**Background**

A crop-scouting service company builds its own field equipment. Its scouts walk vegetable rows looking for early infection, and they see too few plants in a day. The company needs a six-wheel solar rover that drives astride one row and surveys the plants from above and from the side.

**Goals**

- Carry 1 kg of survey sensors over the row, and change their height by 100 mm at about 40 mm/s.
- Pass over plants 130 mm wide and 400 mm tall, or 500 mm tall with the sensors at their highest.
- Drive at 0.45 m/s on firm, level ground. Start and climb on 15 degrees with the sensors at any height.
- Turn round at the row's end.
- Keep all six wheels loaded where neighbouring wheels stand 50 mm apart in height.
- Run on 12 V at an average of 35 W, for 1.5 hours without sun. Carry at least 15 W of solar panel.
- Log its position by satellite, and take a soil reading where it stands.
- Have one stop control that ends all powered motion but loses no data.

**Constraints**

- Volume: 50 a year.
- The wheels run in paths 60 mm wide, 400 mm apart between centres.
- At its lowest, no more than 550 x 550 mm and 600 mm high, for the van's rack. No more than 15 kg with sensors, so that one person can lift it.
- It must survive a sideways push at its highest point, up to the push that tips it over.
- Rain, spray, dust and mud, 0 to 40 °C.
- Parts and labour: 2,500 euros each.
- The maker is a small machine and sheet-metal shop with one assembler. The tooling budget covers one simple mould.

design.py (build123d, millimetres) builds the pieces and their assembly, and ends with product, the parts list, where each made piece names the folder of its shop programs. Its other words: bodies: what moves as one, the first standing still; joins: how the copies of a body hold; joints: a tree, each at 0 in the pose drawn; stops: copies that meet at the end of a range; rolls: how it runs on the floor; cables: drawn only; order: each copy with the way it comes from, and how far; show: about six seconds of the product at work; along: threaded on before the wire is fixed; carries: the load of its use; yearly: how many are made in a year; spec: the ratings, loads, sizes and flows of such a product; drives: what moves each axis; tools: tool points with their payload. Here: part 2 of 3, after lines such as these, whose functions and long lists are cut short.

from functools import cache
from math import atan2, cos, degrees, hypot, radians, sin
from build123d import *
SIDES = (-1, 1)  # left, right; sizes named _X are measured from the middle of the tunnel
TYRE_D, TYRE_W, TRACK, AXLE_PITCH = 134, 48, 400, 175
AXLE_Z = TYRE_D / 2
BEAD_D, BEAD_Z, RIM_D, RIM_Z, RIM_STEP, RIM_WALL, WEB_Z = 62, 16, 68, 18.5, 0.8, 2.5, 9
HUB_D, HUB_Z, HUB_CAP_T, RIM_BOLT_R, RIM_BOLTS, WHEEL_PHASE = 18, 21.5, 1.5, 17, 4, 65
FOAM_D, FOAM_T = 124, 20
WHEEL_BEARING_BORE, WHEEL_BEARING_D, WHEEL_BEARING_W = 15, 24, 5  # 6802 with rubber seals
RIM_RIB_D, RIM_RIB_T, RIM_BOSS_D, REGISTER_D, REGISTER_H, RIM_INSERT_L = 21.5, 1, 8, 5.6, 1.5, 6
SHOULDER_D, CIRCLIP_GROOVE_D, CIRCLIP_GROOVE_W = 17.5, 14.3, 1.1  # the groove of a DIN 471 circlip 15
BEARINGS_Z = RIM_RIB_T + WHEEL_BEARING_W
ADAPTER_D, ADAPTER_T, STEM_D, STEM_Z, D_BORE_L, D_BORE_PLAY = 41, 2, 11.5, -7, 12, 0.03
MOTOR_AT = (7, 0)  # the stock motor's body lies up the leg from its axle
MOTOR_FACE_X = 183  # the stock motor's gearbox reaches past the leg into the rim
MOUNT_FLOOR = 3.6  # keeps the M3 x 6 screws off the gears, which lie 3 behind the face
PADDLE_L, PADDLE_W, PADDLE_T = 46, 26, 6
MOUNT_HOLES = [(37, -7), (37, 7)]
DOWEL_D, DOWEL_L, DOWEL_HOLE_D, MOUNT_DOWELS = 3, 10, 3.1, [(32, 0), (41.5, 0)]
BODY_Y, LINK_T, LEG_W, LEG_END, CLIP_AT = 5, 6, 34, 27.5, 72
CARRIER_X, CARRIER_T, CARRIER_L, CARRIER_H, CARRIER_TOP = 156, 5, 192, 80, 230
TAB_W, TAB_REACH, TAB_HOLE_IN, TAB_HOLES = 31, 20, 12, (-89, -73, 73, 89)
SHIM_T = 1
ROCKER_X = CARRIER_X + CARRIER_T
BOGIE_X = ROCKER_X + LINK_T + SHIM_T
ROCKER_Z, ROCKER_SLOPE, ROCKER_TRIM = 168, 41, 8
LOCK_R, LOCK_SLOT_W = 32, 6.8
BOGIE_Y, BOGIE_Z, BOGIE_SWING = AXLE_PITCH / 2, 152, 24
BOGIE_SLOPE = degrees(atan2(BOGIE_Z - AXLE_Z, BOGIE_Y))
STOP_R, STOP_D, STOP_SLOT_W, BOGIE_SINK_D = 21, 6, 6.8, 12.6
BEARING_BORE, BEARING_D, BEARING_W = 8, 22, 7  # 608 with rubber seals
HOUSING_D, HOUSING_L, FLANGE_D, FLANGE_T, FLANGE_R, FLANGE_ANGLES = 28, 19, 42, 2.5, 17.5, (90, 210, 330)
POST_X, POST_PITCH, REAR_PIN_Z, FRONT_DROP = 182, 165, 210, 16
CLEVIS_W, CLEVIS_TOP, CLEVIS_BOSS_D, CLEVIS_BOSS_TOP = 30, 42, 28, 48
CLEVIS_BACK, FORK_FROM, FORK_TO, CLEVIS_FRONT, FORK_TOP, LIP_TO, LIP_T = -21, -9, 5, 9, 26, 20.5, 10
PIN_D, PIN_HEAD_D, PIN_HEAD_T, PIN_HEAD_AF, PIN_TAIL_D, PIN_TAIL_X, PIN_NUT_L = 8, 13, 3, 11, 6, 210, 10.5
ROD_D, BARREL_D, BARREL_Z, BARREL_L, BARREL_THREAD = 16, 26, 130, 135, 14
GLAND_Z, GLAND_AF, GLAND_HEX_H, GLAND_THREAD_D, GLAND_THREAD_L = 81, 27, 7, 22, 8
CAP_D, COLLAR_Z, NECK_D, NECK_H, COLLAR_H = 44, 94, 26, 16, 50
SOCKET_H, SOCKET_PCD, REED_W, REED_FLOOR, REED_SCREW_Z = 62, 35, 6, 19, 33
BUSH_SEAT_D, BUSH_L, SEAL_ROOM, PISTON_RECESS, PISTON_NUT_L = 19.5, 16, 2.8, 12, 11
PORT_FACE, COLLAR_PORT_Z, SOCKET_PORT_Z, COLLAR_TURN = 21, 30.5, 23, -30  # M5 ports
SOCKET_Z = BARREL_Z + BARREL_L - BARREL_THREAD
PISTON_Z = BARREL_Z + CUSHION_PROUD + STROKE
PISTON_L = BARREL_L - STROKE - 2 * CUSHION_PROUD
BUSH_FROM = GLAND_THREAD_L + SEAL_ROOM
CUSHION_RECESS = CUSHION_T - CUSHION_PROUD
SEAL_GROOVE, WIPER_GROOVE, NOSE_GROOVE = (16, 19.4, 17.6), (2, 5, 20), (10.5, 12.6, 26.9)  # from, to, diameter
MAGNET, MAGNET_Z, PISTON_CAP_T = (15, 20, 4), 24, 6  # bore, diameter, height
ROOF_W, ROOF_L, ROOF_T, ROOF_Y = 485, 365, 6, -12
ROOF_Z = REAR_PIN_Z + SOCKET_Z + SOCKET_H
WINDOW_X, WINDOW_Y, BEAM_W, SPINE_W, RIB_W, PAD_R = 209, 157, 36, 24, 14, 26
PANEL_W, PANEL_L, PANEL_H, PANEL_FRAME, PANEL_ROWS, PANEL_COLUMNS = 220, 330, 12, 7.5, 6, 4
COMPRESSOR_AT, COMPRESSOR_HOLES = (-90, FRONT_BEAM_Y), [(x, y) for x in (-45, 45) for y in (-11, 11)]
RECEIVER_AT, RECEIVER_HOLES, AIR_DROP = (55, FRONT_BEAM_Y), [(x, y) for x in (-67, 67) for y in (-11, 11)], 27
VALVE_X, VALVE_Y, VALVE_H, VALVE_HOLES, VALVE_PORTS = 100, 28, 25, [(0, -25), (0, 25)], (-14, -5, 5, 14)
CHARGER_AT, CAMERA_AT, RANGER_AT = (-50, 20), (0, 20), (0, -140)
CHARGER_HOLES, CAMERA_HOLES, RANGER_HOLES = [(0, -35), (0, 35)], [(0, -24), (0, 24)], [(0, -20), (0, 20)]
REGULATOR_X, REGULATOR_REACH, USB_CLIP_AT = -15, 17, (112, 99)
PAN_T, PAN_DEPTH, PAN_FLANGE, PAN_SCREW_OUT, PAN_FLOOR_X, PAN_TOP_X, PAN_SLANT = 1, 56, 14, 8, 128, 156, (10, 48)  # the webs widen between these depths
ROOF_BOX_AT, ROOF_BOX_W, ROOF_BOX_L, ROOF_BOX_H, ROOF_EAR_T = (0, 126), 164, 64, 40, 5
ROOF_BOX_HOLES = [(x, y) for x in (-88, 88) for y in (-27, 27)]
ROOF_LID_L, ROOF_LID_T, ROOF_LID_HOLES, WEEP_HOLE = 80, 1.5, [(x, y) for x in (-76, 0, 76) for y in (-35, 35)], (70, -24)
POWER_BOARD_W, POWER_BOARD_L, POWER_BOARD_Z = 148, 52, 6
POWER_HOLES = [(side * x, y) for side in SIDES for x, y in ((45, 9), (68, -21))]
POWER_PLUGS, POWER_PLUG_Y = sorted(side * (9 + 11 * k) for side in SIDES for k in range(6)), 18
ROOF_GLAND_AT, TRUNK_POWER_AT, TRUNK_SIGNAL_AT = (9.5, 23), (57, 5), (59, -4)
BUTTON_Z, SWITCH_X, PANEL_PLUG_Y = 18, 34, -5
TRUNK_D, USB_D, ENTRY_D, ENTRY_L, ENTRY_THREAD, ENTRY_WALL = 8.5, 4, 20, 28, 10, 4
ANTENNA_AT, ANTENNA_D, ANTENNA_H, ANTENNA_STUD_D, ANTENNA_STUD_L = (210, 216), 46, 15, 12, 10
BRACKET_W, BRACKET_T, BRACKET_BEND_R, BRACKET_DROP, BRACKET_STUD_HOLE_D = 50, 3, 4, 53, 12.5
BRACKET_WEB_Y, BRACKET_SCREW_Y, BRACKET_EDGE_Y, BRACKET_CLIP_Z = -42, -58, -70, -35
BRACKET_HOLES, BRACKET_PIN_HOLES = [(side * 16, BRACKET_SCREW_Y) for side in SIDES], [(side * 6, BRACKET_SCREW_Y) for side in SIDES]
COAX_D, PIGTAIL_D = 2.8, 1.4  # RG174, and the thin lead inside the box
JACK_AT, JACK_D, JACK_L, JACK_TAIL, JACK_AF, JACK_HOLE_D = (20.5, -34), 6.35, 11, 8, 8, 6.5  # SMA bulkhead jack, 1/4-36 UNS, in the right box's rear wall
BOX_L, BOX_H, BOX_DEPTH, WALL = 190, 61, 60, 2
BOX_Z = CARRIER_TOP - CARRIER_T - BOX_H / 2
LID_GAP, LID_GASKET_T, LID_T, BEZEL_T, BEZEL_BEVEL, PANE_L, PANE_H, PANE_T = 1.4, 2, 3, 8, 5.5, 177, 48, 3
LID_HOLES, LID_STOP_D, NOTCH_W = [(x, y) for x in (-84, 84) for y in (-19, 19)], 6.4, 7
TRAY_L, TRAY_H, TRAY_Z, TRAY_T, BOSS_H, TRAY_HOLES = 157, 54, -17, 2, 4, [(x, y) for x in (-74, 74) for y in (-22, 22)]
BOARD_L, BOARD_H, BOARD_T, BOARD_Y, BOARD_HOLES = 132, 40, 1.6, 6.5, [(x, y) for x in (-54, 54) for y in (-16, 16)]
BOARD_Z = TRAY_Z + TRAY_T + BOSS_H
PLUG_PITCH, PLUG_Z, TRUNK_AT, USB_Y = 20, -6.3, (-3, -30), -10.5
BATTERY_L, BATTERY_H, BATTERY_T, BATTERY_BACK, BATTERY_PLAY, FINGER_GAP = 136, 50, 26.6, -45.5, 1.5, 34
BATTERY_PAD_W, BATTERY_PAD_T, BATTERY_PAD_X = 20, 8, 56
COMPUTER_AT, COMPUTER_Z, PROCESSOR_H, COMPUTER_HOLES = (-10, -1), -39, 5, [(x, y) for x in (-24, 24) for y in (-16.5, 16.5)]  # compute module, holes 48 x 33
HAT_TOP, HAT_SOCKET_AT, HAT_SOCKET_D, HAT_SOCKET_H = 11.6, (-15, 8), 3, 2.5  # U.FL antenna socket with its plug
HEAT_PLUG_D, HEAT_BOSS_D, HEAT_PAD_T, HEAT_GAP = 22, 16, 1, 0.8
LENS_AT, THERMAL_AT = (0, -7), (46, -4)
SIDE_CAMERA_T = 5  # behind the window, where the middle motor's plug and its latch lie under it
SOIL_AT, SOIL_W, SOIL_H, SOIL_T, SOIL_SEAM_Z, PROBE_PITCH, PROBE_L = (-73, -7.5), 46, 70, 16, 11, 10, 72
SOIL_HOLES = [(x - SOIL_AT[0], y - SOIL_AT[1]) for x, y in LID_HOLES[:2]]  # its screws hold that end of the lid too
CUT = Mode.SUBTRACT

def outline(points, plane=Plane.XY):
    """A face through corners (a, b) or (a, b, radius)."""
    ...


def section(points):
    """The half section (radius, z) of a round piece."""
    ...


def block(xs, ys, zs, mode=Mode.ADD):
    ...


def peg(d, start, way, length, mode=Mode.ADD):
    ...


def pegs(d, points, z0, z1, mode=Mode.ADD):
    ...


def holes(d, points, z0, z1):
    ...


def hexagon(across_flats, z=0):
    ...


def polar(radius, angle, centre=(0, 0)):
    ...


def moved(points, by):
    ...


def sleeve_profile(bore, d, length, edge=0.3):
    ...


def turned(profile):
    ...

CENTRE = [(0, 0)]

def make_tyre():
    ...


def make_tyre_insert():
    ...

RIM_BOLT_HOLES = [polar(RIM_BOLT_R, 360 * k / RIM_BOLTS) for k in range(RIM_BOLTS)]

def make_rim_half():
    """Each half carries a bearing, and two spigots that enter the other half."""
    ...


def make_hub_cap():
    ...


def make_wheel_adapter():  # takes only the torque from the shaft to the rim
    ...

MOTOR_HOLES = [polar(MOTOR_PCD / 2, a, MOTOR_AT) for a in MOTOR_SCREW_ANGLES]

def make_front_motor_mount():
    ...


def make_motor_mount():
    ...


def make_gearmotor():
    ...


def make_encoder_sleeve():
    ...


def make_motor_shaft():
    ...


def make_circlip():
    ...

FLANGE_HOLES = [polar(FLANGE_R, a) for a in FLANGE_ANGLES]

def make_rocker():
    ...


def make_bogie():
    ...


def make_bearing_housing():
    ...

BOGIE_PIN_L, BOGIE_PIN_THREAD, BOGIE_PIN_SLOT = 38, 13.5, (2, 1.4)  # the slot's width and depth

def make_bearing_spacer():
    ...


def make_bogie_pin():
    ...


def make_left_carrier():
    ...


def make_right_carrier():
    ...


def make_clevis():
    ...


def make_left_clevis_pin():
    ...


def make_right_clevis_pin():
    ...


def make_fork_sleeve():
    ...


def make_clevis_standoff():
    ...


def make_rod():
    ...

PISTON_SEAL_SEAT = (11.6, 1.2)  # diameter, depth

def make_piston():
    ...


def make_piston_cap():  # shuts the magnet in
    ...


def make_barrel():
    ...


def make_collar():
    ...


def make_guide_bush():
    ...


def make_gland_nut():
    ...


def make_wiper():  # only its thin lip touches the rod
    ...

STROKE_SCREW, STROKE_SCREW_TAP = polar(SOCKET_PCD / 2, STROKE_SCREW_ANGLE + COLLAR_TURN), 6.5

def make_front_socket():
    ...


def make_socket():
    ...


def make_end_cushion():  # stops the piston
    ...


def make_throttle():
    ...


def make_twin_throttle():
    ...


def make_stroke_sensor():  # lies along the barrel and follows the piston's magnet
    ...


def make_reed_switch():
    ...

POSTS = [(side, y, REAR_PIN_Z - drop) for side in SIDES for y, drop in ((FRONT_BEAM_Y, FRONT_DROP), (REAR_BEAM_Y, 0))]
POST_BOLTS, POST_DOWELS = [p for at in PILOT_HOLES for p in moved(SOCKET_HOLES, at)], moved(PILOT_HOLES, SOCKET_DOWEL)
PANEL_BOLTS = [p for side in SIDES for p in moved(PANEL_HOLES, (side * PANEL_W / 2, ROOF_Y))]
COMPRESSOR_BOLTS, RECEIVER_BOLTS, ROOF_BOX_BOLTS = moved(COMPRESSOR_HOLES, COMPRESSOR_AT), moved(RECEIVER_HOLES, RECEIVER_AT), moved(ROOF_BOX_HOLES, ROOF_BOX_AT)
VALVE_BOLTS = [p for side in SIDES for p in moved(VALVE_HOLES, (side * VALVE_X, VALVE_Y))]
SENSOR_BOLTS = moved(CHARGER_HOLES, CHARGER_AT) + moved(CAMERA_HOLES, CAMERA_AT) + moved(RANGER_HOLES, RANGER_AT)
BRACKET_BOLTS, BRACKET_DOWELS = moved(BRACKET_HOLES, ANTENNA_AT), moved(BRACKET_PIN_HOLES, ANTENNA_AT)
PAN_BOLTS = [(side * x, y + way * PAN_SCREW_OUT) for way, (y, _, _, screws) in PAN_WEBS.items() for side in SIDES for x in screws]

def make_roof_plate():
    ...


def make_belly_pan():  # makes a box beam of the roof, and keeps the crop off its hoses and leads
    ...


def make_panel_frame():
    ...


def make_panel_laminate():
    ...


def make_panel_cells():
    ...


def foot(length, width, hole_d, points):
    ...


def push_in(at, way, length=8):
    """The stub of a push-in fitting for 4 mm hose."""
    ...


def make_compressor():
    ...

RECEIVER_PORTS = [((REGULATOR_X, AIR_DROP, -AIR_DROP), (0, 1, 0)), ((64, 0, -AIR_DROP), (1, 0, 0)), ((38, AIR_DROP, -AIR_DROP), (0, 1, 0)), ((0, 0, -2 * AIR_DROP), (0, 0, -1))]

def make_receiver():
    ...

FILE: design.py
def make_regulator():
    with BuildPart() as regulator:
        revolve(section([(0, -4), (5, -4), (5, 0), (7, 0), (7, 30), (9, 30), (9, 41), (0, 41)]), Axis.Z)
        block((-13, 13), (-13, 13), (4, 30))
        peg(22, (0, 13, REGULATOR_REACH), (0, 1, 0), 20)
        for side in SIDES:
            push_in((side * 13, 0, REGULATOR_REACH), (side, 0, 0))
        holes(4, CENTRE, -4, REGULATOR_REACH + 2)
        peg(2.5, (-21, 0, REGULATOR_REACH), (1, 0, 0), 42, CUT)
    return regulator.part


def make_pressure_switch():
    return turned([(0, -4), (5, -4), (5, 0), (7, 0), (7, 22), (0, 22)])


def make_relief_valve():
    return turned([(0, -4), (5, -4), (5, 0), (6.5, 0), (6.5, 5), (4.5, 5), (4.5, 15), (0, 15)])


def make_drain_cock():
    with BuildPart() as cock:
        revolve(section([(0, -4), (5, -4), (5, 0), (6.5, 0), (6.5, 5), (3.5, 5), (3.5, 15), (0, 15)]), Axis.Z)
        block((-9, 9), (-1, 1), (8, 15))
    return cock.part


def make_valve():
    with BuildPart() as valve:
        block((-9, 9), (-35, 35), (-VALVE_H / 2, VALVE_H / 2))
        holes(3.4, VALVE_HOLES, -VALVE_H / 2, VALVE_H / 2)
        push_in((0, -35, 0), (0, -1, 0))
        for y in VALVE_PORTS:
            push_in((9, y, 0), (1, 0, 0))
    return valve.part


def make_charger():
    with BuildPart() as charger:
        foot(40, 80, 3.4, CHARGER_HOLES)
        block((-20, 20), (-30, 30), (-16, -3))
    return charger.part


def make_spectral_camera():
    with BuildPart() as camera:
        foot(SPINE_W, 58, 3.4, CAMERA_HOLES)
        block((-18, 18), (-18, 18), (-32, -3))
        pegs(22, CENTRE, -48, -32)
        holes(17, CENTRE, -48, -46)
    return camera.part


def make_range_sensor():
    with BuildPart() as sensor:
        foot(22, 50, 3.4, RANGER_HOLES)
        block((-11, 11), (-15, 15), (-12, -3))
        pegs(12, [(0, -7.5), (0, 7.5)], -16, -12)
    return sensor.part


def bracket_side():
    """Flange, web and shelf; z = 0 is the roof's underside."""
    t, r, web, shelf = BRACKET_T, BRACKET_BEND_R, BRACKET_WEB_Y, -BRACKET_DROP
    return [(BRACKET_EDGE_Y, 0), (web + t, 0, r + t), (web + t, shelf, r), (0, shelf), (0, shelf - t), (web, shelf - t, r + t), (web, -t, r), (BRACKET_EDGE_Y, -t)]


def make_antenna_bracket():  # its shelf is the antenna's ground plane
    shelf = (-BRACKET_DROP - BRACKET_T, -BRACKET_DROP)
    with BuildPart() as bracket:
        extrude(outline(bracket_side(), Plane.YZ), BRACKET_W / 2, both=True)
        fillet(bracket.edges().filter_by(Axis.Z).group_by(Axis.Y)[0], BRACKET_T)
        pegs(BRACKET_W, CENTRE, *shelf)
        holes(BRACKET_STUD_HOLE_D, CENTRE, *shelf)
        holes(3.4, BRACKET_HOLES, -BRACKET_T, 0)
        holes(DOWEL_HOLE_D, BRACKET_PIN_HOLES, -BRACKET_T, 0)
        peg(3, (CLIP_LOOP[0], BRACKET_WEB_Y, BRACKET_CLIP_Z), (0, 1, 0), BRACKET_T, CUT)
    return bracket.part


def make_antenna():  # its lead leaves through the stud
    r, stud = ANTENNA_D / 2, ANTENNA_STUD_D / 2
    return turned([(0, -ANTENNA_STUD_L), (stud - 0.6, -ANTENNA_STUD_L), (stud, 0.6 - ANTENNA_STUD_L), (stud, 0), (r, 0), (r - 1.5, ANTENNA_H, 8), (0, ANTENNA_H)])


ROOF_LEAD_Z = ROOF_BOX_H + PLUG_Z
STOUT_LEADS = POWER_PLUGS[4:6]  # compressor and charger


def make_roof_box():
    w, l, h = ROOF_BOX_W / 2, ROOF_BOX_L / 2, ROOF_BOX_H
    with BuildPart() as box:
        block((-w, w), (-l, l), (0, h))
        for x, y in ROOF_BOX_HOLES:
            block((x - 6.5, x + 6.5), (y - 5, y + 5), (0, ROOF_EAR_T))
        for x, y in ROOF_LID_HOLES:
            block((x - 4.5, x + 4.5), (y - 4.5, y + 4.5), (h - 7, h))
        block((ENTRY_WALL - w, w - ENTRY_WALL), (WALL - l, l - WALL), (WALL, h), CUT)
        pegs(8, POWER_HOLES, WALL, POWER_BOARD_Z)
        pegs(LID_STOP_D, ROOF_LID_HOLES, h, h + LID_GAP)
        holes(4.5, ROOF_BOX_HOLES, 0, ROOF_EAR_T)
        holes(4, POWER_HOLES, 1, POWER_BOARD_Z)
        holes(4, ROOF_LID_HOLES, h - 7, h + LID_GAP)
        for x in POWER_PLUGS:
            peg(NOTCH_W, (x, l, ROOF_LEAD_Z), (0, -1, 0), WALL, CUT)
            block((x - NOTCH_W / 2, x + NOTCH_W / 2), (l - WALL, l), (ROOF_LEAD_Z, h), CUT)
        peg(ENTRY_D + 0.2, (-w, *ROOF_GLAND_AT), (1, 0, 0), ROOF_BOX_W, CUT)
        for d, x in ((16.2, 0), (8.2, -SWITCH_X)):  # stop button, charging socket
            peg(d, (x, -l, BUTTON_Z), (0, 1, 0), WALL, CUT)
        block((SWITCH_X - 9.6, SWITCH_X + 9.6), (-l, WALL - l), (BUTTON_Z - 6.45, BUTTON_Z + 6.45), CUT)
    return box.part


def make_roof_gasket():
    with BuildPart() as gasket:
        with BuildSketch():
            Rectangle(ROOF_BOX_W, ROOF_LID_L)
            Rectangle(ROOF_BOX_W - 2 * ENTRY_WALL - 1, ROOF_BOX_L - 2 * WALL - 1, mode=CUT)
        extrude(amount=LID_GASKET_T)
        holes(LID_STOP_D, ROOF_LID_HOLES, 0, LID_GASKET_T)
    return gasket.part


def make_roof_lid():
    with BuildPart() as lid:
        with BuildSketch():
            RectangleRounded(ROOF_BOX_W, ROOF_LID_L, 2)
        extrude(amount=ROOF_LID_T)
        holes(3.4, ROOF_LID_HOLES, 0, ROOF_LID_T)
        holes(2, [WEEP_HOLE], 0, ROOF_LID_T)
    return lid.part


def make_power_board():
    with BuildPart() as board:
        block((-POWER_BOARD_W / 2, POWER_BOARD_W / 2), (-POWER_BOARD_L / 2, POWER_BOARD_L / 2), (0, BOARD_T))
        holes(3.2, POWER_HOLES, 0, BOARD_T)
    return board.part


def make_charging_socket():  # with its rubber cap
    return turned([(0, -13), (3.25, -13), (3.25, -8), (4, -8), (4, 0), (6, 0), (6, 6), (0, 6)])


def make_stop_button():  # for a 16 mm hole
    return turned([(0, -22), (7, -22), (7, -10), (8, -10), (8, 0), (10, 0), (10, 3), (5, 3), (5, 10), (14, 10), (14, 15), (9, 19), (0, 20)])


def make_main_switch():
    with BuildPart() as switch:
        block((-9.5, 9.5), (-6.35, 6.35), (-11, 0))
        block((-10.5, 10.5), (-7.5, 7.5), (0, 2))
        block((-3.9, 3.9), (-2.4, 2.4), (-17.1, -11))
        extrude(outline([(-8.3, 2), (8.3, 2), (8.3, 5), (-8.3, 3)], Plane.XZ), 5, both=True)
    return switch.part


# ---------------------------------------------------------------- boxes

LEAD_HOLES = {-1: [k * PLUG_PITCH for k in (-2, 0, 2, 1)], 1: [k * PLUG_PITCH for k in (2, 0, -2)]}  # front, middle and rear motor, soil sensor


def box_shell(side):
    """The tub with what both boxes have inside"""
    rear, l, h, back = -side, BOX_L / 2, BOX_H / 2, -BOX_DEPTH
    nuts = [(rear * POST_PITCH / 2, REAR_PIN_Z - BOX_Z), (-rear * POST_PITCH / 2, REAR_PIN_Z - FRONT_DROP - BOX_Z)]
    with BuildPart() as box:
        block((-l, l), (-h, h), (back, 0))
        block((WALL - l, l - WALL), (WALL - h, h - WALL), (back + WALL, 0), CUT)
        block((-rear * 50, rear * l), (-h, 18 - h), (back, BATTERY_BACK))  # room for the pivots
        block((rear * 71, rear * l), (-h, 12 - h), (back, back + 24))
        block((-rear * 48, rear * l), (-h, 16 - h), (back, BATTERY_BACK - WALL), CUT)
        block((rear * 73, rear * l), (-h, 10 - h), (back, back + 22), CUT)
        pegs(21, nuts, back, back + PIN_NUT_L + 1 + WALL)  # pockets for the clevis nuts
        for end in SIDES:
            block((end * 68.5, end * l), (h - 8.5, h), (back, back + 18))  # under the carrier's tabs
            for up in SIDES:
                block((end * (BATTERY_L / 2 + BATTERY_PLAY), end * TRAY_L / 2), (up * FINGER_GAP / 2, up * h), (TRAY_Z - 9, TRAY_Z))  # posts for the tray; fingers and leads pass between them
                block((end * 79.5, end * l), (up * 15, up * h), (-10, 0))  # lid corners
        peg(32, (rear * l, *TRUNK_AT), (-rear, 0, 0), ENTRY_WALL)
        holes(17, nuts, back, back + PIN_NUT_L + 1)
        pegs(LID_STOP_D, LID_HOLES, 0, LID_GAP)  # the cover seats here, with its gasket squeezed 30%
        holes(4, LID_HOLES, -8, LID_GAP)
        holes(4, TRAY_HOLES, TRAY_Z - 9, TRAY_Z)
        for x in TAB_HOLES:
            peg(5, (x, h, back + TAB_HOLE_IN), (0, -1, 0), 7, CUT)
        for x in LEAD_HOLES[side]:
            peg(NOTCH_W, (x, -h, PLUG_Z), (0, 1, 0), WALL, CUT)
            block((x - NOTCH_W / 2, x + NOTCH_W / 2), (-h, WALL - h), (PLUG_Z, 0), CUT)
        peg(ENTRY_D + 0.2, (rear * l, *TRUNK_AT), (-rear, 0, 0), ENTRY_WALL, CUT)
    return box.part


def make_left_box():
    with BuildPart() as box:
        add(box_shell(-1))
        for x in (-40, 40):  # the battery lies against these ribs
            block((x - 1, x + 1), (17 - BOX_H / 2, BOX_H / 2), (-BOX_DEPTH, BATTERY_BACK))
    return box.part


COMPUTER_BOLTS = moved(COMPUTER_HOLES, COMPUTER_AT)


def make_right_box():
    l, h = BOX_L / 2, BOX_H / 2
    with BuildPart() as box:
        add(box_shell(1))
        for x, y in COMPUTER_BOLTS:
            pegs(7.5, [(x, y)], BATTERY_BACK - 1 if y < 0 else WALL - BOX_DEPTH, COMPUTER_Z)
        holes(3.5, COMPUTER_BOLTS, COMPUTER_Z - 5, COMPUTER_Z)
        holes(HEAT_BOSS_D + 0.4, [COMPUTER_AT], -BOX_DEPTH, WALL - BOX_DEPTH)
        peg(NOTCH_W, (-l, USB_Y, PLUG_Z), (1, 0, 0), WALL, CUT)
        block((-l, WALL - l), (USB_Y - NOTCH_W / 2, USB_Y + NOTCH_W / 2), (PLUG_Z, 0), CUT)
        peg(JACK_HOLE_D, (-l, *JACK_AT), (1, 0, 0), WALL, CUT)
        for up in SIDES:  # seam at the rear end
            block((11.5 - l, 12.5 - l), (up * h, up * (h - 0.6)), (-BOX_DEPTH, 0), CUT)
    return box.part


HEAT_PLUG_TOP = BOX_DEPTH + COMPUTER_Z - PROCESSOR_H - HEAT_GAP


def heat_plug_profile():
    """z = 0 is the carrier's face."""
    r, boss = HEAT_PLUG_D / 2, HEAT_BOSS_D / 2
    return [(0, HEAT_GAP), (boss - 0.3, HEAT_GAP), (boss, HEAT_GAP + 0.3), (boss, WALL), (r, WALL), (r, HEAT_PLUG_TOP - 0.3), (r - 0.3, HEAT_PLUG_TOP), (0, HEAT_PLUG_TOP)]


def make_heat_plug():  # leads the processor's 4 W out of the shut box into the carrier
    return turned(heat_plug_profile())


def make_heat_pad():
    return turned(sleeve_profile(0, HEAT_BOSS_D - 1, HEAT_PAD_T, 0.1))


def lid_gasket_outline():
    with BuildSketch() as sketch:
        Rectangle(BOX_L, BOX_H)
        Rectangle(BOX_L - 2 * WALL - 1, 28.6, mode=CUT)
        Rectangle(159, BOX_H - 2 * WALL - 1, mode=CUT)
        with Locations(*LID_HOLES):
            Circle(LID_STOP_D / 2, mode=CUT)
    return sketch.sketch


def make_lid_gasket():
    with BuildPart() as gasket:
        extrude(lid_gasket_outline(), LID_GASKET_T)
    return gasket.part


def make_lid():
    with BuildPart() as lid:
        block((-BOX_L / 2, BOX_L / 2), (-BOX_H / 2, BOX_H / 2), (0, LID_T))
        holes(3.4, LID_HOLES[:2], 0, LID_T)
        with Locations(*[(x, y, LID_T) for x, y in LID_HOLES[2:]]):
            CounterSinkHole(1.7, 3.4, counter_sink_angle=90)
    return lid.part


def make_bezel():
    with BuildPart() as bezel:
        block((-BOX_L / 2, BOX_L / 2), (-BOX_H / 2, BOX_H / 2), (0, BEZEL_T))
        extrude(outline([(BOX_H / 2, 1), (BOX_H / 2, BEZEL_T), (BOX_H / 2 - BEZEL_BEVEL, BEZEL_T)], Plane.YZ), BOX_L, both=True, mode=CUT)
        extrude(outline([(-BOX_H / 2, 1), (-BOX_H / 2, BEZEL_T), (BEZEL_BEVEL - BOX_H / 2, BEZEL_T)], Plane.YZ), BOX_L, both=True, mode=CUT)
        for end in SIDES:
            extrude(outline([(end * BOX_L / 2, 1), (end * BOX_L / 2, BEZEL_T), (end * (BOX_L / 2 - BEZEL_BEVEL), BEZEL_T)], Plane.XZ), BOX_H, both=True, mode=CUT)
        block((-PANE_L / 2 - 0.2, PANE_L / 2 + 0.2), (-PANE_H / 2 - 0.2, PANE_H / 2 + 0.2), (BEZEL_T - PANE_T, BEZEL_T), CUT)
        block((9 - PANE_L / 2, PANE_L / 2 - 9), (3 - PANE_H / 2, PANE_H / 2 - 3), (0, BEZEL_T), CUT)
        holes(3.4, LID_HOLES, 0, BEZEL_T)
    return bezel.part


def make_window():
    with BuildPart() as window:
        block((-PANE_L / 2, PANE_L / 2), (-PANE_H / 2, PANE_H / 2), (0, PANE_T))
        holes(3.4, LID_HOLES, 0, PANE_T)
        holes(20.3, [LENS_AT], 0, PANE_T)
        holes(12.3, [THERMAL_AT], 0, PANE_T)
    return window.part


def make_tray():
    bosses = moved(BOARD_HOLES, (0, BOARD_Y))
    with BuildPart() as tray:
        block((-TRAY_L / 2, TRAY_L / 2), (-TRAY_H / 2, TRAY_H / 2), (0, TRAY_T))
        block((-66, 30), (-TRAY_H / 2, 11 - TRAY_H / 2), (0, TRAY_T), CUT)  # leads to the computer
        pegs(8, bosses, TRAY_T, TRAY_T + BOSS_H)
        holes(4, bosses, 0, TRAY_T + BOSS_H)
        holes(3.4, TRAY_HOLES, 0, TRAY_T)
    return tray.part


MOTOR_PLUGS, MOTOR_PEG_IN = [k * PLUG_PITCH for k in (-2, 0, 2)], 4.65  # Micro-Fit 3.0 sockets


def drive_board():
    with BuildPart() as board:
        block((-BOARD_L / 2, BOARD_L / 2), (-BOARD_H / 2, BOARD_H / 2), (0, BOARD_T))
        holes(3.2, BOARD_HOLES, 0, BOARD_T)
        holes(3, [(x, MOTOR_PEG_IN - BOARD_H / 2) for x in MOTOR_PLUGS], 0, BOARD_T)
    return board.part


def make_left_drive_board():
    return drive_board()


def make_right_drive_board():
    return drive_board()


def make_battery():
    with BuildPart() as battery:
        block((-BATTERY_L / 2, BATTERY_L / 2), (0, BATTERY_H), (0, BATTERY_T))
        fillet(battery.edges().filter_by(Axis.X), 2)
    return battery.part


def make_battery_pad():
    with BuildPart() as pad:
        block((-BATTERY_PAD_W / 2, BATTERY_PAD_W / 2), (-BATTERY_PAD_W / 2, BATTERY_PAD_W / 2), (0, BATTERY_PAD_T))
    return pad.part


def make_computer():
    with BuildPart() as computer:
        with BuildSketch():
            RectangleRounded(56, 41, 3)
        extrude(amount=BOARD_T)
        holes(2.7, COMPUTER_HOLES, 0, BOARD_T)
        block((-19, 19), (-19, 19), (-3, 0))  # module
        block((-7.5, 7.5), (-7.5, 7.5), (-PROCESSOR_H, -3))  # processor
        block((-19, 19), (14, 19), (BOARD_T, 10))  # header
        block((-19, 19), (-10, 19), (10, HAT_TOP))  # bus and positioning hat
        pegs(HAT_SOCKET_D, [HAT_SOCKET_AT], HAT_TOP, HAT_TOP + HAT_SOCKET_H)  # antenna socket
        block((-17, 7), (-20, -14), (BOARD_T, 7))  # supply and camera sockets
        block((-30, -16), (-12, 2), (BOARD_T, 8.6))  # USB socket
    return computer.part


def make_antenna_jack():  # z = 0 bears on the inside of the wall, with a seal
    r = JACK_D / 2
    with BuildPart() as jack:
        revolve(section([(0, -JACK_TAIL), (1.5, -JACK_TAIL), (1.5, 0), (r, 0), (r, JACK_L - 0.4), (r - 0.4, JACK_L), (2.3, JACK_L), (2.3, JACK_L - 2), (0, JACK_L - 2)]), Axis.Z)
        extrude(hexagon(JACK_AF), -3)
    return jack.part


def make_side_camera():
    with BuildPart() as camera:
        block((-12, 12), (-12, 12), (-SIDE_CAMERA_T, 0))
        pegs(20, CENTRE, 0, 9)
        holes(13, CENTRE, 7, 9)
    return camera.part


def make_lens_ring():
    return turned(sleeve_profile(20, 25, 6, 0.6))


def make_thermal_sensor():
    return turned([(0, -10), (6, -10), (6, 0), (7.5, 0), (7.5, 8), (7, 8.5), (4, 8.5), (4, 7), (0, 7)])


def make_soil_sensor():
    with BuildPart() as sensor:
        block((-SOIL_W / 2, SOIL_W / 2), (-SOIL_H / 2, SOIL_H / 2), (0, SOIL_T))
        fillet(sensor.edges().filter_by(Axis.Y), 4)
        chamfer(sensor.edges().group_by(Axis.Y)[-1], 1.5)
        with BuildSketch(Plane.XY.offset(SOIL_SEAM_Z)):  # seam of its cover
            Rectangle(SOIL_W + 2, SOIL_H + 2)
            Rectangle(SOIL_W - 1, SOIL_H - 1, mode=CUT)
        extrude(amount=0.6, mode=CUT)
        for x in (4, 16):
            peg(6, (x, SOIL_H / 2, SOIL_T / 2 + 2), (0, 1, 0), 3)
        holes(3.4, SOIL_HOLES, 0, SOIL_T)
        holes(6.2, SOIL_HOLES, SOIL_T - 3, SOIL_T)
        for k in range(-2, 3):
            peg(2.5, (k * PROBE_PITCH, -SOIL_H / 2, SOIL_T / 2), (0, 1, 0), 8, CUT)
    return sensor.part


def make_soil_probe():
    return turned([(0, -8), (1.25, -8), (1.25, PROBE_L - 3), (0.3, PROBE_L), (0, PROBE_L)])


def make_grommet(bore):  # slit, and slides with its lead into a notch in the box's rim
    with BuildPart() as grommet:
        for d, z0, z1 in ((NOTCH_W + 1.4, -1.5, 0), (NOTCH_W, 0, WALL), (NOTCH_W + 1.4, WALL, WALL + 1.5)):
            pegs(d, CENTRE, z0, z1)
            block((-d / 2, d / 2), (PLUG_Z, 0), (z0, z1))
        holes(bore, CENTRE, -1.5, WALL + 1.5)
    return grommet.part


def make_cable_gland():  # with its nut and seal off, the trunk's plugs pass its bore
    r, cable_r = ENTRY_D / 2, TRUNK_D / 2 + 0.1
    with BuildPart() as gland:
        revolve(section([(7, -ENTRY_THREAD), (r, -ENTRY_THREAD), (r, 8), (12, 8), (12, 21), (8, ENTRY_L), (cable_r, ENTRY_L), (cable_r, 12), (7, 12)]), Axis.Z)
        extrude(hexagon(24), 5)
        holes(14, CENTRE, 0, 5)
    return gland.part


CLIP_LOOP = (7, 3.2)  # the lead's axis: beside the screw, off the link


def make_lead_clip(lead):
    with BuildPart() as clip:
        block((-3.5, 3.5), (-3.5, CLIP_LOOP[0]), (0, 1.5))
        peg(lead + 2.3, (-3.5, *CLIP_LOOP), (1, 0, 0), 7)
        peg(lead + 0.3, (-3.5, *CLIP_LOOP), (1, 0, 0), 7, CUT)
        holes(3.2, CENTRE, 0, 1.5)
    return clip.part


# ---------------------------------------------------------------- standard parts

def ring(bore, d, height):
    with BuildPart() as piece:
        pegs(d, CENTRE, 0, height)
        holes(bore, CENTRE, 0, height)
    return piece.part


def make_insert(d, length):
    with BuildPart() as piece:
        pegs(d + 1, CENTRE, -length, 0)
        holes(d, CENTRE, -length, 0)
    return piece.part


def make_o_ring(bore, cord):
    with BuildPart() as piece:
        Torus((bore + cord) / 2, cord / 2)
    return piece.part


def screw(d, length, head, key, key_depth):
    top = head[-1][1] if head else 0
    with BuildPart() as piece:
        revolve(section([(0, -length), (0.38 * d, -length), (d / 2, 0.12 * d - length), *head, (0, top)]), Axis.Z)
        extrude(hexagon(key, top), -key_depth, mode=CUT)
    return piece.part


def make_cap_screw(d, length):
    r = {3: 2.75, 4: 3.5}[d]
    return screw(d, length, [(d / 2, 0), (r, 0), (r, 0.9 * d), (r - 0.1 * d, d)], {3: 2.5, 4: 3}[d], 0.55 * d)


def make_button_screw(d, length):
    r, h = {3: 2.85, 4: 3.8, 6: 5.25, 8: 7}[d], 0.55 * d
    return screw(d, length, [(d / 2, 0), (r, 0), (r, 0.15 * h), (0.9 * r, 0.4 * h), (0.42 * r, h)], 0.55 * d, 0.6 * h)


def make_pan_screw(d, length):
    r, h = d, 0.84 * d
    return screw(d, length, [(d / 2, 0), (r, 0), (r, 0.5 * h), (0.62 * r, h)], 0.55 * d, 0.6 * h)


def make_countersunk_screw(d, length):
    return screw(d, length, [(d / 2, -0.62 * d), (1.12 * d, 0)], 0.63 * d, 0.4 * d)


def make_nut(d, across_flats, height, collar=0):
    with BuildPart() as nut:
        extrude(hexagon(across_flats), height)
        if collar:
            pegs(0.94 * across_flats, CENTRE, height, height + collar)
        holes(d, CENTRE, 0, height + collar)
    return nut.part


# ---------------------------------------------------------------- places

def frame(origin, z, x=None):
    return Location(Plane(origin, x_dir=x, z_dir=z) if x else Plane(origin, z_dir=z))


def outward(side, x, y, z, turn=0):
    """z along the axle, away from the tunnel; x turned up from +y."""
    return frame((side * x, y, z), (side, 0, 0), (0, *polar(1, turn)))


def inward(side, x, y, z, turn=0):
    return frame((side * x, y, z), (-side, 0, 0), (0, *polar(1, turn)))


def each(places, points, z, flip=False):
    return [place * Pos(x, y, z) * Rot(180 * flip, 0, 0) for place in places for x, y in points]


def above(places, z, flip=False):
    return each(places, CENTRE, z, flip)


STATIONS = [(side, x, y, slope) for side in SIDES for x, y, slope in ((ROCKER_X, -AXLE_PITCH, ROCKER_SLOPE), (BOGIE_X, 0, BOGIE_SLOPE), (BOGIE_X, AXLE_PITCH, 180 - BOGIE_SLOPE))]
MOUNTS = [outward(side, x, y, AXLE_Z, slope) for side, x, y, slope in STATIONS]
MOTOR_FACES = [outward(side, MOTOR_FACE_X, y, AXLE_Z, slope) for side, _, y, slope in STATIONS]
MOTORS = each(MOTOR_FACES, [MOTOR_AT], 0)
WHEELS = [outward(side, TRACK / 2, y, AXLE_Z, WHEEL_PHASE) for side, _, y, _ in STATIONS]
RIM_HALVES = [wheel * Rot(180, 0, 90) for wheel in WHEELS] + WHEELS  # inner, then outer
CLIPS = [inward(side, x, *polar(CLIP_AT, slope, (y, AXLE_Z)), slope) for side, x, y, slope in STATIONS]
HOUSINGS = [inward(side, ROCKER_X + LINK_T, BOGIE_Y, BOGIE_Z, 90 + 90 * side) for side in SIDES]
POST_AT = [Pos(side * POST_X, y, z) for side, y, z in POSTS]
PINS = [outward(side, CARRIER_X, y, z) for side, y, z in POSTS]
COLLARS = [post * Pos(0, 0, COLLAR_Z) * Rot(0, 0, COLLAR_TURN) for post in POST_AT]
SOCKETS = above(POST_AT, SOCKET_Z)
COLLAR_THROTTLES = [collar * frame((0, PORT_FACE, COLLAR_PORT_Z), (0, 1, 0), (0, 0, 1)) for collar in COLLARS]
SOCKET_THROTTLES = [cap * frame((0, way * PORT_FACE, SOCKET_PORT_Z), (0, way, 0), (-side, 0, 0)) for cap, way, (side, _, _) in zip(SOCKETS, (1, -1) * 2, POSTS)]
STROKE_SENSORS = [cap * Rot(0, 0, COLLAR_TURN) for cap in SOCKETS[1::2]]
REEDS = [cap * frame((-REED_FLOOR, 0, REED_SCREW_Z), (-1, 0, 0), (0, 0, 1)) for cap in SOCKETS]
BOXES = [inward(side, CARRIER_X - BOX_DEPTH, BODY_Y, BOX_Z, 90 + 90 * side) for side in SIDES]
LEFT_BOX, RIGHT_BOX = BOXES
HEAT_PLUG = RIGHT_BOX * Pos(*COMPUTER_AT, -BOX_DEPTH)
PANE = RIGHT_BOX * Pos(0, 0, LID_GAP + BEZEL_T - PANE_T)
SOIL = LEFT_BOX * Pos(*SOIL_AT, LID_GAP + LID_T)
ROOF = Pos(0, 0, ROOF_Z)
PANELS = [ROOF * Pos(side * PANEL_W / 2, ROOF_Y, ROOF_T) for side in SIDES]
RECEIVER, ROOF_BOX = ROOF * Pos(*RECEIVER_AT), ROOF * Pos(*ROOF_BOX_AT) * Rot(180, 0, 0)
REGULATOR, PRESSURE_SWITCH, RELIEF_VALVE, DRAIN_COCK = [RECEIVER * frame(at, way, (1 - abs(way[0]), abs(way[0]), 0)) for at, way in RECEIVER_PORTS]
VALVES = [ROOF * Pos(side * VALVE_X, VALVE_Y, -VALVE_H / 2) * Rot(0, 90 - 90 * side, 0) for side in SIDES]
STOP_BUTTON = ROOF_BOX * frame((0, -ROOF_BOX_L / 2, BUTTON_Z), (0, -1, 0), (1, 0, 0))
GLANDS = [*(box * frame((-side * BOX_L / 2, *TRUNK_AT), (-side, 0, 0), (0, 0, 1)) for box, side in zip(BOXES, SIDES)),
          *(ROOF_BOX * frame((side * ROOF_BOX_W / 2, *ROOF_GLAND_AT), (side, 0, 0), (0, 1, 0)) for side in SIDES)]
FLOOR_GROMMETS = [box * frame((x, -BOX_H / 2, PLUG_Z), (0, 1, 0), (1, 0, 0)) for box, side in zip(BOXES, SIDES) for x in LEAD_HOLES[side]]
USB_GROMMET = RIGHT_BOX * frame((-BOX_L / 2, USB_Y, PLUG_Z), (1, 0, 0), (0, -1, 0))
ROOF_GROMMETS = {x: ROOF_BOX * frame((x, ROOF_BOX_L / 2, ROOF_LEAD_Z), (0, -1, 0), (-1, 0, 0)) for x in POWER_PLUGS}
USB_CLIP = ROOF * frame((*USB_CLIP_AT, 0), (0, 0, -1), (1, 0, 0))
BRACKET = ROOF * Pos(*ANTENNA_AT)
ANTENNA, COAX_CLIP = BRACKET * Pos(0, 0, -BRACKET_DROP), BRACKET * frame((CLIP_LOOP[0], BRACKET_WEB_Y, BRACKET_CLIP_Z), (0, -1, 0), (0, 0, 1))
JACK = RIGHT_BOX * frame((WALL - BOX_L / 2, *JACK_AT), (-1, 0, 0), (0, 0, 1))


def flat_link(side, x, y, z):
    return frame((x if side > 0 else -x - LINK_T, y, z), (1, 0, 0), (0, 1, 0))


def copies(piece, places):
    return [place * piece for place in places]

if __name__ == "__main__":
    assembly = Compound(children=[
        inward(-1, ROCKER_X, BODY_Y, CARRIER_TOP, 180) * make_left_carrier(),  # Left carrier-1
        inward(1, ROCKER_X, BODY_Y, CARRIER_TOP) * make_right_carrier(),  # Right carrier-1
        *copies(make_rocker(), [flat_link(s, ROCKER_X, BODY_Y, ROCKER_Z) for s in SIDES]),  # Rocker
        *copies(make_button_screw(8, 22), [outward(s, ROCKER_X + LINK_T, BODY_Y, ROCKER_Z) for s in SIDES]),  # Pivot screw
        *copies(make_nut(8, 13, 6.8, 2.4), [inward(s, CARRIER_X, BODY_Y, ROCKER_Z) for s in SIDES]),  # Pivot nut
        *copies(make_button_screw(6, 22), [outward(s, ROCKER_X + LINK_T + 1.6, BODY_Y - LOCK_R, ROCKER_Z) for s in SIDES]),  # Lock screw
        *copies(ring(6.4, 12, 1.6), [outward(s, ROCKER_X + LINK_T, BODY_Y - LOCK_R, ROCKER_Z) for s in SIDES]),  # Lock washer
        *copies(make_nut(6, 10, 5.2, 1.8), [inward(s, CARRIER_X, BODY_Y - LOCK_R, ROCKER_Z) for s in SIDES]),  # Lock nut
        *copies(make_bearing_housing(), HOUSINGS),  # Bearing housing
        *copies(make_button_screw(3, 8), each(HOUSINGS, FLANGE_HOLES, LINK_T + FLANGE_T)),  # Housing screw
        *copies(ring(12.6, BEARING_D, BEARING_W), [h * Pos(0, 0, z) for h in HOUSINGS for z in (0, HOUSING_L - BEARING_W)]),  # Bearing outer ring
        *copies(ring(BEARING_BORE, 12.5, BEARING_W), [h * Pos(0, 0, z) for h in HOUSINGS for z in (0, HOUSING_L - BEARING_W)]),  # Bearing inner ring
        *copies(make_bearing_spacer(), above(HOUSINGS, BEARING_W)),  # Bearing spacer
        *copies(ring(8.1, 12, SHIM_T), [h * Pos(0, 0, z) for h in HOUSINGS for z in (-SHIM_T, HOUSING_L)]),  # Shim
        *copies(make_bogie_pin(), above(HOUSINGS, -SHIM_T - LINK_T)),  # Bogie pin
        *copies(make_nut(8, 13, 6.8, 2.4), above(HOUSINGS, HOUSING_L + SHIM_T)),  # Bogie nut
        *copies(make_bogie(), [outward(s, BOGIE_X, BOGIE_Y, BOGIE_Z, 90 - 90 * s) for s in SIDES]),  # Bogie
        *copies(turned(sleeve_profile(0, STOP_D, 12, 0.6)), [inward(s, BOGIE_X + LINK_T, BOGIE_Y, BOGIE_Z - STOP_R) for s in SIDES]),  # Stop pin

        *copies(make_front_motor_mount(), MOUNTS[::3]),  # Front motor mount
        *copies(make_motor_mount(), MOUNTS[1:3] + MOUNTS[4:]),  # Motor mount
        *copies(turned(sleeve_profile(0, DOWEL_D, DOWEL_L)), each(MOUNTS, MOUNT_DOWELS, -DOWEL_L / 2) + each([ROOF], POST_DOWELS, -DOWEL_L + 3) + each([ROOF], BRACKET_DOWELS, ROOF_T - DOWEL_L)),  # Dowel
        *copies(make_cap_screw(4, 12), each(MOUNTS, MOUNT_HOLES, -PADDLE_T, True)),  # Mount screw
        *copies(make_gearmotor(), MOTORS),  # Gearmotor
        *copies(make_encoder_sleeve(), MOTORS),  # Encoder sleeve
        *copies(make_motor_shaft(), above(WHEELS, MOTOR_FACE_X - TRACK / 2)),  # Motor shaft
        *copies(make_countersunk_screw(3, 6), each(MOTOR_FACES, MOTOR_HOLES, MOUNT_FLOOR - 0.04)),  # Motor screw
        *copies(make_lead_clip(4), [*CLIPS, USB_CLIP]),  # Lead clip
        *copies(make_button_screw(3, 6), above([*CLIPS, USB_CLIP, COAX_CLIP], 1.5)),  # Clip screw
        *copies(make_rim_half(), RIM_HALVES),  # Rim half
        *copies(make_insert(3, RIM_INSERT_L), each(RIM_HALVES[:6], RIM_BOLT_HOLES, WEB_Z)),  # Rim insert
        *copies(ring(18.3, WHEEL_BEARING_D, WHEEL_BEARING_W), above(RIM_HALVES, RIM_RIB_T)),  # Wheel bearing outer ring
        *copies(ring(WHEEL_BEARING_BORE, 17.9, WHEEL_BEARING_W), above(RIM_HALVES, RIM_RIB_T)),  # Wheel bearing inner ring
        *copies(make_circlip(), above(WHEELS, BEARINGS_Z + CIRCLIP_GROOVE_W - 1)),  # Circlip
        *copies(make_tyre(), WHEELS),  # Tyre
        *copies(make_tyre_insert(), above(WHEELS, -FOAM_T / 2)),  # Tyre insert
        *copies(make_wheel_adapter(), WHEELS),  # Wheel adapter
        *copies(make_hub_cap(), above(WHEELS, WEB_Z + ADAPTER_T)),  # Hub cap
        *copies(make_cap_screw(3, 22), each(WHEELS, RIM_BOLT_HOLES, WEB_Z + ADAPTER_T + HUB_CAP_T)),  # Rim screw

        *copies(make_clevis(), POST_AT),  # Clevis
        *copies(make_left_clevis_pin(), PINS[:2]),  # Left clevis pin
        *copies(make_right_clevis_pin(), PINS[2:]),  # Right clevis pin
        *copies(make_fork_sleeve(), [post * frame((FORK_FROM, 0, 0), (1, 0, 0)) for post in POST_AT]),  # Fork sleeve
        *copies(make_clevis_standoff(), above(PINS[:2], CARRIER_T)),  # Clevis standoff
        *copies(make_nut(8, 13, 6.8, 2.4), above(PINS, 0, True)),  # Clevis nut
        *copies(make_rod(), above(POST_AT, CLEVIS_BOSS_TOP)),  # Rod
        *copies(make_piston(), above(POST_AT, PISTON_Z)),  # Piston
        *copies(make_o_ring(8, 1.5), above(POST_AT, PISTON_Z + PISTON_RECESS + PISTON_SEAL_SEAT[1] / 2)),  # Piston bore seal
        *copies(make_o_ring(17.5, 2.5), above(POST_AT, PISTON_Z + sum(SEAL_GROOVE[:2]) / 2)),  # Piston seal
        *copies(ring(*MAGNET), above(POST_AT, PISTON_Z + MAGNET_Z)),  # Piston magnet
        *copies(make_piston_cap(), above(POST_AT, PISTON_Z + PISTON_L - PISTON_CAP_T)),  # Piston cap
        *copies(make_nut(8, 13, 6.8, 2.4), above(POST_AT, PISTON_Z + PISTON_L)),  # Piston nut
        *copies(make_barrel(), above(POST_AT, BARREL_Z)),  # Barrel
        *copies(make_o_ring(24.5, 1.5), above(COLLARS, COLLAR_H - sum(NOSE_GROOVE[:2]) / 2) + above(SOCKETS, sum(NOSE_GROOVE[:2]) / 2)),  # Barrel seal
        *copies(make_collar(), COLLARS),  # Collar
        *copies(make_guide_bush(), above(COLLARS, BUSH_FROM)),  # Guide bush
        *copies(make_o_ring(15.7, 2), above(COLLARS, GLAND_THREAD_L + SEAL_ROOM / 2)),  # Rod seal
        *copies(make_gland_nut(), above(POST_AT, GLAND_Z)),  # Gland nut
        *copies(make_wiper(), above(POST_AT, GLAND_Z)),  # Wiper
        *copies(make_end_cushion(), above(POST_AT, BARREL_Z - CUSHION_RECESS) + above(POST_AT, PISTON_Z + PISTON_L)),  # End cushion
        *copies(make_front_socket(), SOCKETS[::2]),  # Front socket
        *copies(make_socket(), SOCKETS[1::2]),  # Socket
        *copies(make_throttle(), COLLAR_THROTTLES),  # Throttle
        *copies(make_twin_throttle(), SOCKET_THROTTLES),  # Twin throttle
        *copies(make_stroke_sensor(), STROKE_SENSORS),  # Stroke sensor
        *copies(make_button_screw(3, 8), each(SOCKETS[1::2], [STROKE_SCREW], -3, True)),  # Stroke sensor screw
        *copies(make_reed_switch(), REEDS),  # Reed switch
        *copies(make_button_screw(3, 8), above(REEDS, 4)),  # Reed screw

        ROOF * make_roof_plate(),  # Roof plate-1
        *copies(make_cap_screw(4, 16), each([ROOF], POST_BOLTS, ROOF_T)),  # Socket screw
        *copies(make_panel_frame(), PANELS),  # Panel frame
        *copies(make_panel_laminate(), PANELS),  # Panel laminate
        *copies(make_panel_cells(), PANELS),  # Panel cells
        *copies(make_button_screw(4, 12), each([ROOF], PANEL_BOLTS, 0, True)),  # Panel screw
        ROOF * Pos(*COMPRESSOR_AT) * make_compressor(),  # Compressor-1
        RECEIVER * make_receiver(),  # Receiver-1
        REGULATOR * make_regulator(),  # Regulator-1
        PRESSURE_SWITCH * make_pressure_switch(),  # Pressure switch-1
        RELIEF_VALVE * make_relief_valve(),  # Relief valve-1
        DRAIN_COCK * make_drain_cock(),  # Drain cock-1
        *copies(make_valve(), VALVES),  # Valve
        *copies(make_cap_screw(3, 30), each([ROOF], VALVE_BOLTS, -VALVE_H, True)),  # Valve screw
        ROOF * Pos(*CHARGER_AT) * make_charger(),  # Charger-1
        ROOF * Pos(*CAMERA_AT) * make_spectral_camera(),  # Spectral camera-1
        ROOF * Pos(*RANGER_AT) * make_range_sensor(),  # Range sensor-1
        *copies(make_button_screw(3, 8), each([ROOF], SENSOR_BOLTS, -3, True)),  # Sensor screw
        BRACKET * make_antenna_bracket(),  # Antenna bracket-1
        *copies(make_button_screw(3, 8), each([BRACKET], BRACKET_HOLES, -BRACKET_T, True)),  # Bracket screw
        ANTENNA * make_antenna(),  # Antenna-1
        ANTENNA * Pos(0, 0, -BRACKET_T - 3) * make_nut(ANTENNA_STUD_D, 15, 3),  # Antenna nut-1
        COAX_CLIP * make_lead_clip(COAX_D),  # Small lead clip-1
        ROOF_BOX * make_roof_box(),  # Roof box-1
        *copies(make_button_screw(4, 10), each([ROOF], ROOF_BOX_BOLTS, -ROOF_EAR_T, True)),  # Roof box screw
        *copies(make_button_screw(4, 8), each([ROOF], COMPRESSOR_BOLTS + RECEIVER_BOLTS, -3, True)),  # Air unit screw
        ROOF * make_belly_pan(),  # Belly pan-1
        *copies(make_button_screw(4, 6), each([ROOF], PAN_BOLTS, -PAN_T, True)),  # Pan screw
        ROOF_BOX * Pos(0, 0, POWER_BOARD_Z) * make_power_board(),  # Power board-1
        ROOF_BOX * Pos(0, 0, ROOF_BOX_H) * make_roof_gasket(),  # Roof gasket-1
        ROOF_BOX * Pos(0, 0, ROOF_BOX_H + LID_GAP) * make_roof_lid(),  # Roof lid-1
        *copies(make_button_screw(3, 8), each([ROOF_BOX], ROOF_LID_HOLES, ROOF_BOX_H + LID_GAP + ROOF_LID_T)),  # Roof lid screw
        *copies(make_grommet(3), [place for x, place in ROOF_GROMMETS.items() if x not in STOUT_LEADS]),  # Small grommet
        STOP_BUTTON * make_stop_button(),  # Stop button-1
        STOP_BUTTON * Pos(0, 0, -WALL - 3) * make_nut(16, 19, 3),  # Stop button nut-1
        STOP_BUTTON * Pos(SWITCH_X, 0, 0) * make_main_switch(),  # Main switch-1
        STOP_BUTTON * Pos(-SWITCH_X, 0, 0) * make_charging_socket(),  # Charging socket-1
        STOP_BUTTON * Pos(-SWITCH_X, 0, -WALL - 2) * make_nut(8, 10, 2),  # Charging socket nut-1

        LEFT_BOX * make_left_box(),  # Left box-1
        RIGHT_BOX * make_right_box(),  # Right box-1
        *copies(make_insert(4, 6), [box * frame((x, BOX_H / 2, TAB_HOLE_IN - BOX_DEPTH), (0, 1, 0)) for box in BOXES for x in TAB_HOLES]),  # Tab insert
        *copies(make_button_screw(4, 10), [box * frame((x, BOX_H / 2 + CARRIER_T, TAB_HOLE_IN - BOX_DEPTH), (0, 1, 0)) for box in BOXES for x in TAB_HOLES]),  # Tab screw
        *copies(make_insert(3, 6), each(BOXES, TRAY_HOLES, TRAY_Z) + each(BOXES, LID_HOLES, LID_GAP) + each([ROOF_BOX], ROOF_LID_HOLES, ROOF_BOX_H + LID_GAP)),  # Box insert
        *copies(make_grommet(4), [*FLOOR_GROMMETS, USB_GROMMET, *(ROOF_GROMMETS[x] for x in STOUT_LEADS)]),  # Grommet
        *copies(make_cable_gland(), GLANDS),  # Cable gland
        *copies(make_nut(ENTRY_D, 24, 5), above(GLANDS, -ENTRY_WALL, True)),  # Cable gland nut
        *copies(make_tray(), above(BOXES, TRAY_Z)),  # Tray
        *copies(make_button_screw(3, 8), each(BOXES, TRAY_HOLES, TRAY_Z + TRAY_T)),  # Tray screw
        LEFT_BOX * Pos(0, BOARD_Y, BOARD_Z) * make_left_drive_board(),  # Left drive board-1
        RIGHT_BOX * Pos(0, BOARD_Y, BOARD_Z) * make_right_drive_board(),  # Right drive board-1
        *copies(make_insert(3, 4), each(BOXES, moved(BOARD_HOLES, (0, BOARD_Y)), BOARD_Z) + each([ROOF_BOX], POWER_HOLES, POWER_BOARD_Z)),  # Board insert
        *copies(make_button_screw(3, 6), each(BOXES, moved(BOARD_HOLES, (0, BOARD_Y)), BOARD_Z + BOARD_T) + each([ROOF_BOX], POWER_HOLES, POWER_BOARD_Z + BOARD_T)),  # Board screw
        *copies(make_lid_gasket(), BOXES),  # Lid gasket
        LEFT_BOX * Pos(0, WALL - BOX_H / 2, BATTERY_BACK) * make_battery(),  # Battery-1
        *copies(make_battery_pad(), [LEFT_BOX * frame((end * BATTERY_PAD_X, BOX_H / 2 - WALL, BATTERY_BACK + BATTERY_T / 2), (0, -1, 0), (1, 0, 0)) for end in SIDES]),  # Battery pad
        LEFT_BOX * Pos(0, 0, LID_GAP) * make_lid(),  # Lid-1
        *copies(make_countersunk_screw(3, 10), each([LEFT_BOX], LID_HOLES[2:], LID_GAP + LID_T - 0.04)),  # Lid screw
        SOIL * make_soil_sensor(),  # Soil sensor-1
        *copies(make_soil_probe(), [SOIL * frame((k * PROBE_PITCH, -SOIL_H / 2, SOIL_T / 2), (0, -1, 0)) for k in range(-2, 3)]),  # Soil probe
        *copies(make_cap_screw(3, 22), each([SOIL], SOIL_HOLES, SOIL_T - 3)),  # Soil sensor screw
        HEAT_PLUG * make_heat_plug(),  # Heat plug-1
        *copies(make_heat_pad(), [HEAT_PLUG, HEAT_PLUG * Pos(0, 0, HEAT_PLUG_TOP)]),  # Heat pad
        RIGHT_BOX * Pos(*COMPUTER_AT, COMPUTER_Z) * make_computer(),  # Computer-1
        *copies(make_insert(2.5, 4), each([RIGHT_BOX], COMPUTER_BOLTS, COMPUTER_Z)),  # Computer insert
        *copies(make_pan_screw(2.5, 6), each([RIGHT_BOX], COMPUTER_BOLTS, COMPUTER_Z + BOARD_T)),  # Computer screw
        JACK * make_antenna_jack(),  # Antenna jack-1
        JACK * Pos(0, 0, WALL) * make_nut(JACK_D, JACK_AF, 2),  # Antenna jack nut-1
        RIGHT_BOX * Pos(0, 0, LID_GAP) * make_bezel(),  # Bezel-1
        PANE * make_window(),  # Window-1
        *copies(make_button_screw(3, 16), each([PANE], LID_HOLES, PANE_T)),  # Window screw
        PANE * Pos(*LENS_AT) * make_side_camera(),  # Side camera-1
        PANE * Pos(*LENS_AT, PANE_T) * make_lens_ring(),  # Lens ring-1
        PANE * Pos(*THERMAL_AT, PANE_T) * make_thermal_sensor(),  # Thermal sensor-1
        PANE * Pos(*THERMAL_AT, -3) * make_nut(12, 15, 3),  # Thermal sensor nut-1
    ])


# ---------------------------------------------------------------- the product

def names(piece, *numbers):
    return [f"{piece}-{n}" for n in numbers]


def share(piece, k, count=1):
    """The copies that belong to unit k (from 0), when each unit has count of them."""
    return names(piece, *range(k * count + 1, (k + 1) * count + 1))


def made(folder, material, finish, *threads):
    return {"folder": folder, "material": material, "finish": finish, **({"threads": list(threads)} if threads else {})}


def bought(name, finish, material=None, grams=None, threads=(), **more):
    return {"bought": name, "finish": finish, **({"material": material} if material else {}), **({"grams": grams} if grams else {}), **({"threads": list(threads)} if threads else {}), **more}


def thread(male, d, pitch, z0, z1, at=(0, 0)):
    return {"male": male, "d": d, "pitch": pitch, "from": [*at, z0], "to": [*at, z1]}


ALUMINIUM, PLATE, STAINLESS = "aluminium 6061-T6", "aluminium 5052-H32", "stainless steel 303"
GREY, DARK_GREY, STEEL, BLACK = "#a3a19c anodised aluminium", "#6c6c6a anodised aluminium", "stainless steel", "#1c1c1c plastic"
GEARMOTOR = "DC gear motor 37D x 69, 12 V 12 W 131:1 76 rpm, 64 counts a turn"
PANEL = "solar panel 18 V 10 W 220 x 330"
SOIL_SENSOR = "soil sensor, five probes, RS-485, 5 V 0.2 W"  # fixed, with its tips 80 above the track: it reads a sample that is held up to it
FASTENERS = {
    "Pivot screw": "ISO7380 M8x22", "Pivot nut": "ISO7040 M8", "Lock screw": "ISO7380 M6x22", "Lock washer": "ISO7089 M6", "Lock nut": "ISO7040 M6", "Housing screw": "ISO7380 M3x8",
    "Stop pin": "ISO2338 6x12", "Bogie nut": "ISO7040 M8", "Dowel": "ISO2338 3x10", "Mount screw": "ISO4762 M4x12", "Motor screw": "ISO10642 M3x6", "Clip screw": "ISO7380 M3x6", "Rim screw": "ISO4762 M3x22",
    "Clevis nut": "ISO7040 M8", "Piston nut": "ISO7040 M8", "Reed screw": "ISO7380 M3x8", "Stroke sensor screw": "ISO7380 M3x8", "Socket screw": "ISO4762 M4x16", "Panel screw": "ISO7380 M4x12",
    "Valve screw": "ISO4762 M3x30", "Sensor screw": "ISO7380 M3x8", "Roof box screw": "ISO7380 M4x10", "Roof lid screw": "ISO7380 M3x8", "Air unit screw": "ISO7380 M4x8", "Pan screw": "ISO7380 M4x6",
    "Tab screw": "ISO7380 M4x10", "Tray screw": "ISO7380 M3x8", "Board screw": "ISO7380 M3x6", "Lid screw": "ISO10642 M3x10", "Soil sensor screw": "ISO4762 M3x22", "Computer screw": "ISO7045 M2.5x6",
    "Bracket screw": "ISO7380 M3x8",
}

PIECES = {
    "Left carrier": made("left_carrier", "aluminium 6063-T6", DARK_GREY),
    "Right carrier": made("right_carrier", "aluminium 6063-T6", DARK_GREY),
    "Rocker": made("rocker", PLATE, DARK_GREY),
    "Bogie": made("bogie", PLATE, GREY),
    "Bearing housing": made("bearing_housing", ALUMINIUM, "aluminium"),
    "Bearing spacer": made("bearing_spacer", STAINLESS, STEEL),
    "Bogie pin": made("bogie_pin", STAINLESS, STEEL, thread(True, 8, 1.25, BOGIE_PIN_L - BOGIE_PIN_THREAD, BOGIE_PIN_L)),
    "Front motor mount": made("front_motor_mount", ALUMINIUM, GREY),
    "Motor mount": made("motor_mount", ALUMINIUM, GREY),
    "Wheel adapter": made("wheel_adapter", ALUMINIUM, "aluminium"),
    "Rim half": made("rim_half", "PA6", "#f0cc30 plastic"),
    "Hub cap": made("hub_cap", "PA12", "#f0cc30 plastic"),
    "Tyre": bought(f"off-road model tyre {TYRE_D} x {TYRE_W} for a {BEAD_D} mm bead seat", "#303030 rubber", "rubber NR"),
    "Tyre insert": made("tyre_insert", "foam", "dark grey foam"),
    "Clevis": made("clevis", ALUMINIUM, GREY, thread(False, 8, 1.25, FORK_TOP, CLEVIS_BOSS_TOP)),
    "Left clevis pin": made("left_clevis_pin", STAINLESS, STEEL, thread(True, 8, 1.25, -PIN_NUT_L, 1)),
    "Right clevis pin": made("right_clevis_pin", STAINLESS, STEEL, thread(True, 8, 1.25, -PIN_NUT_L, 1)),
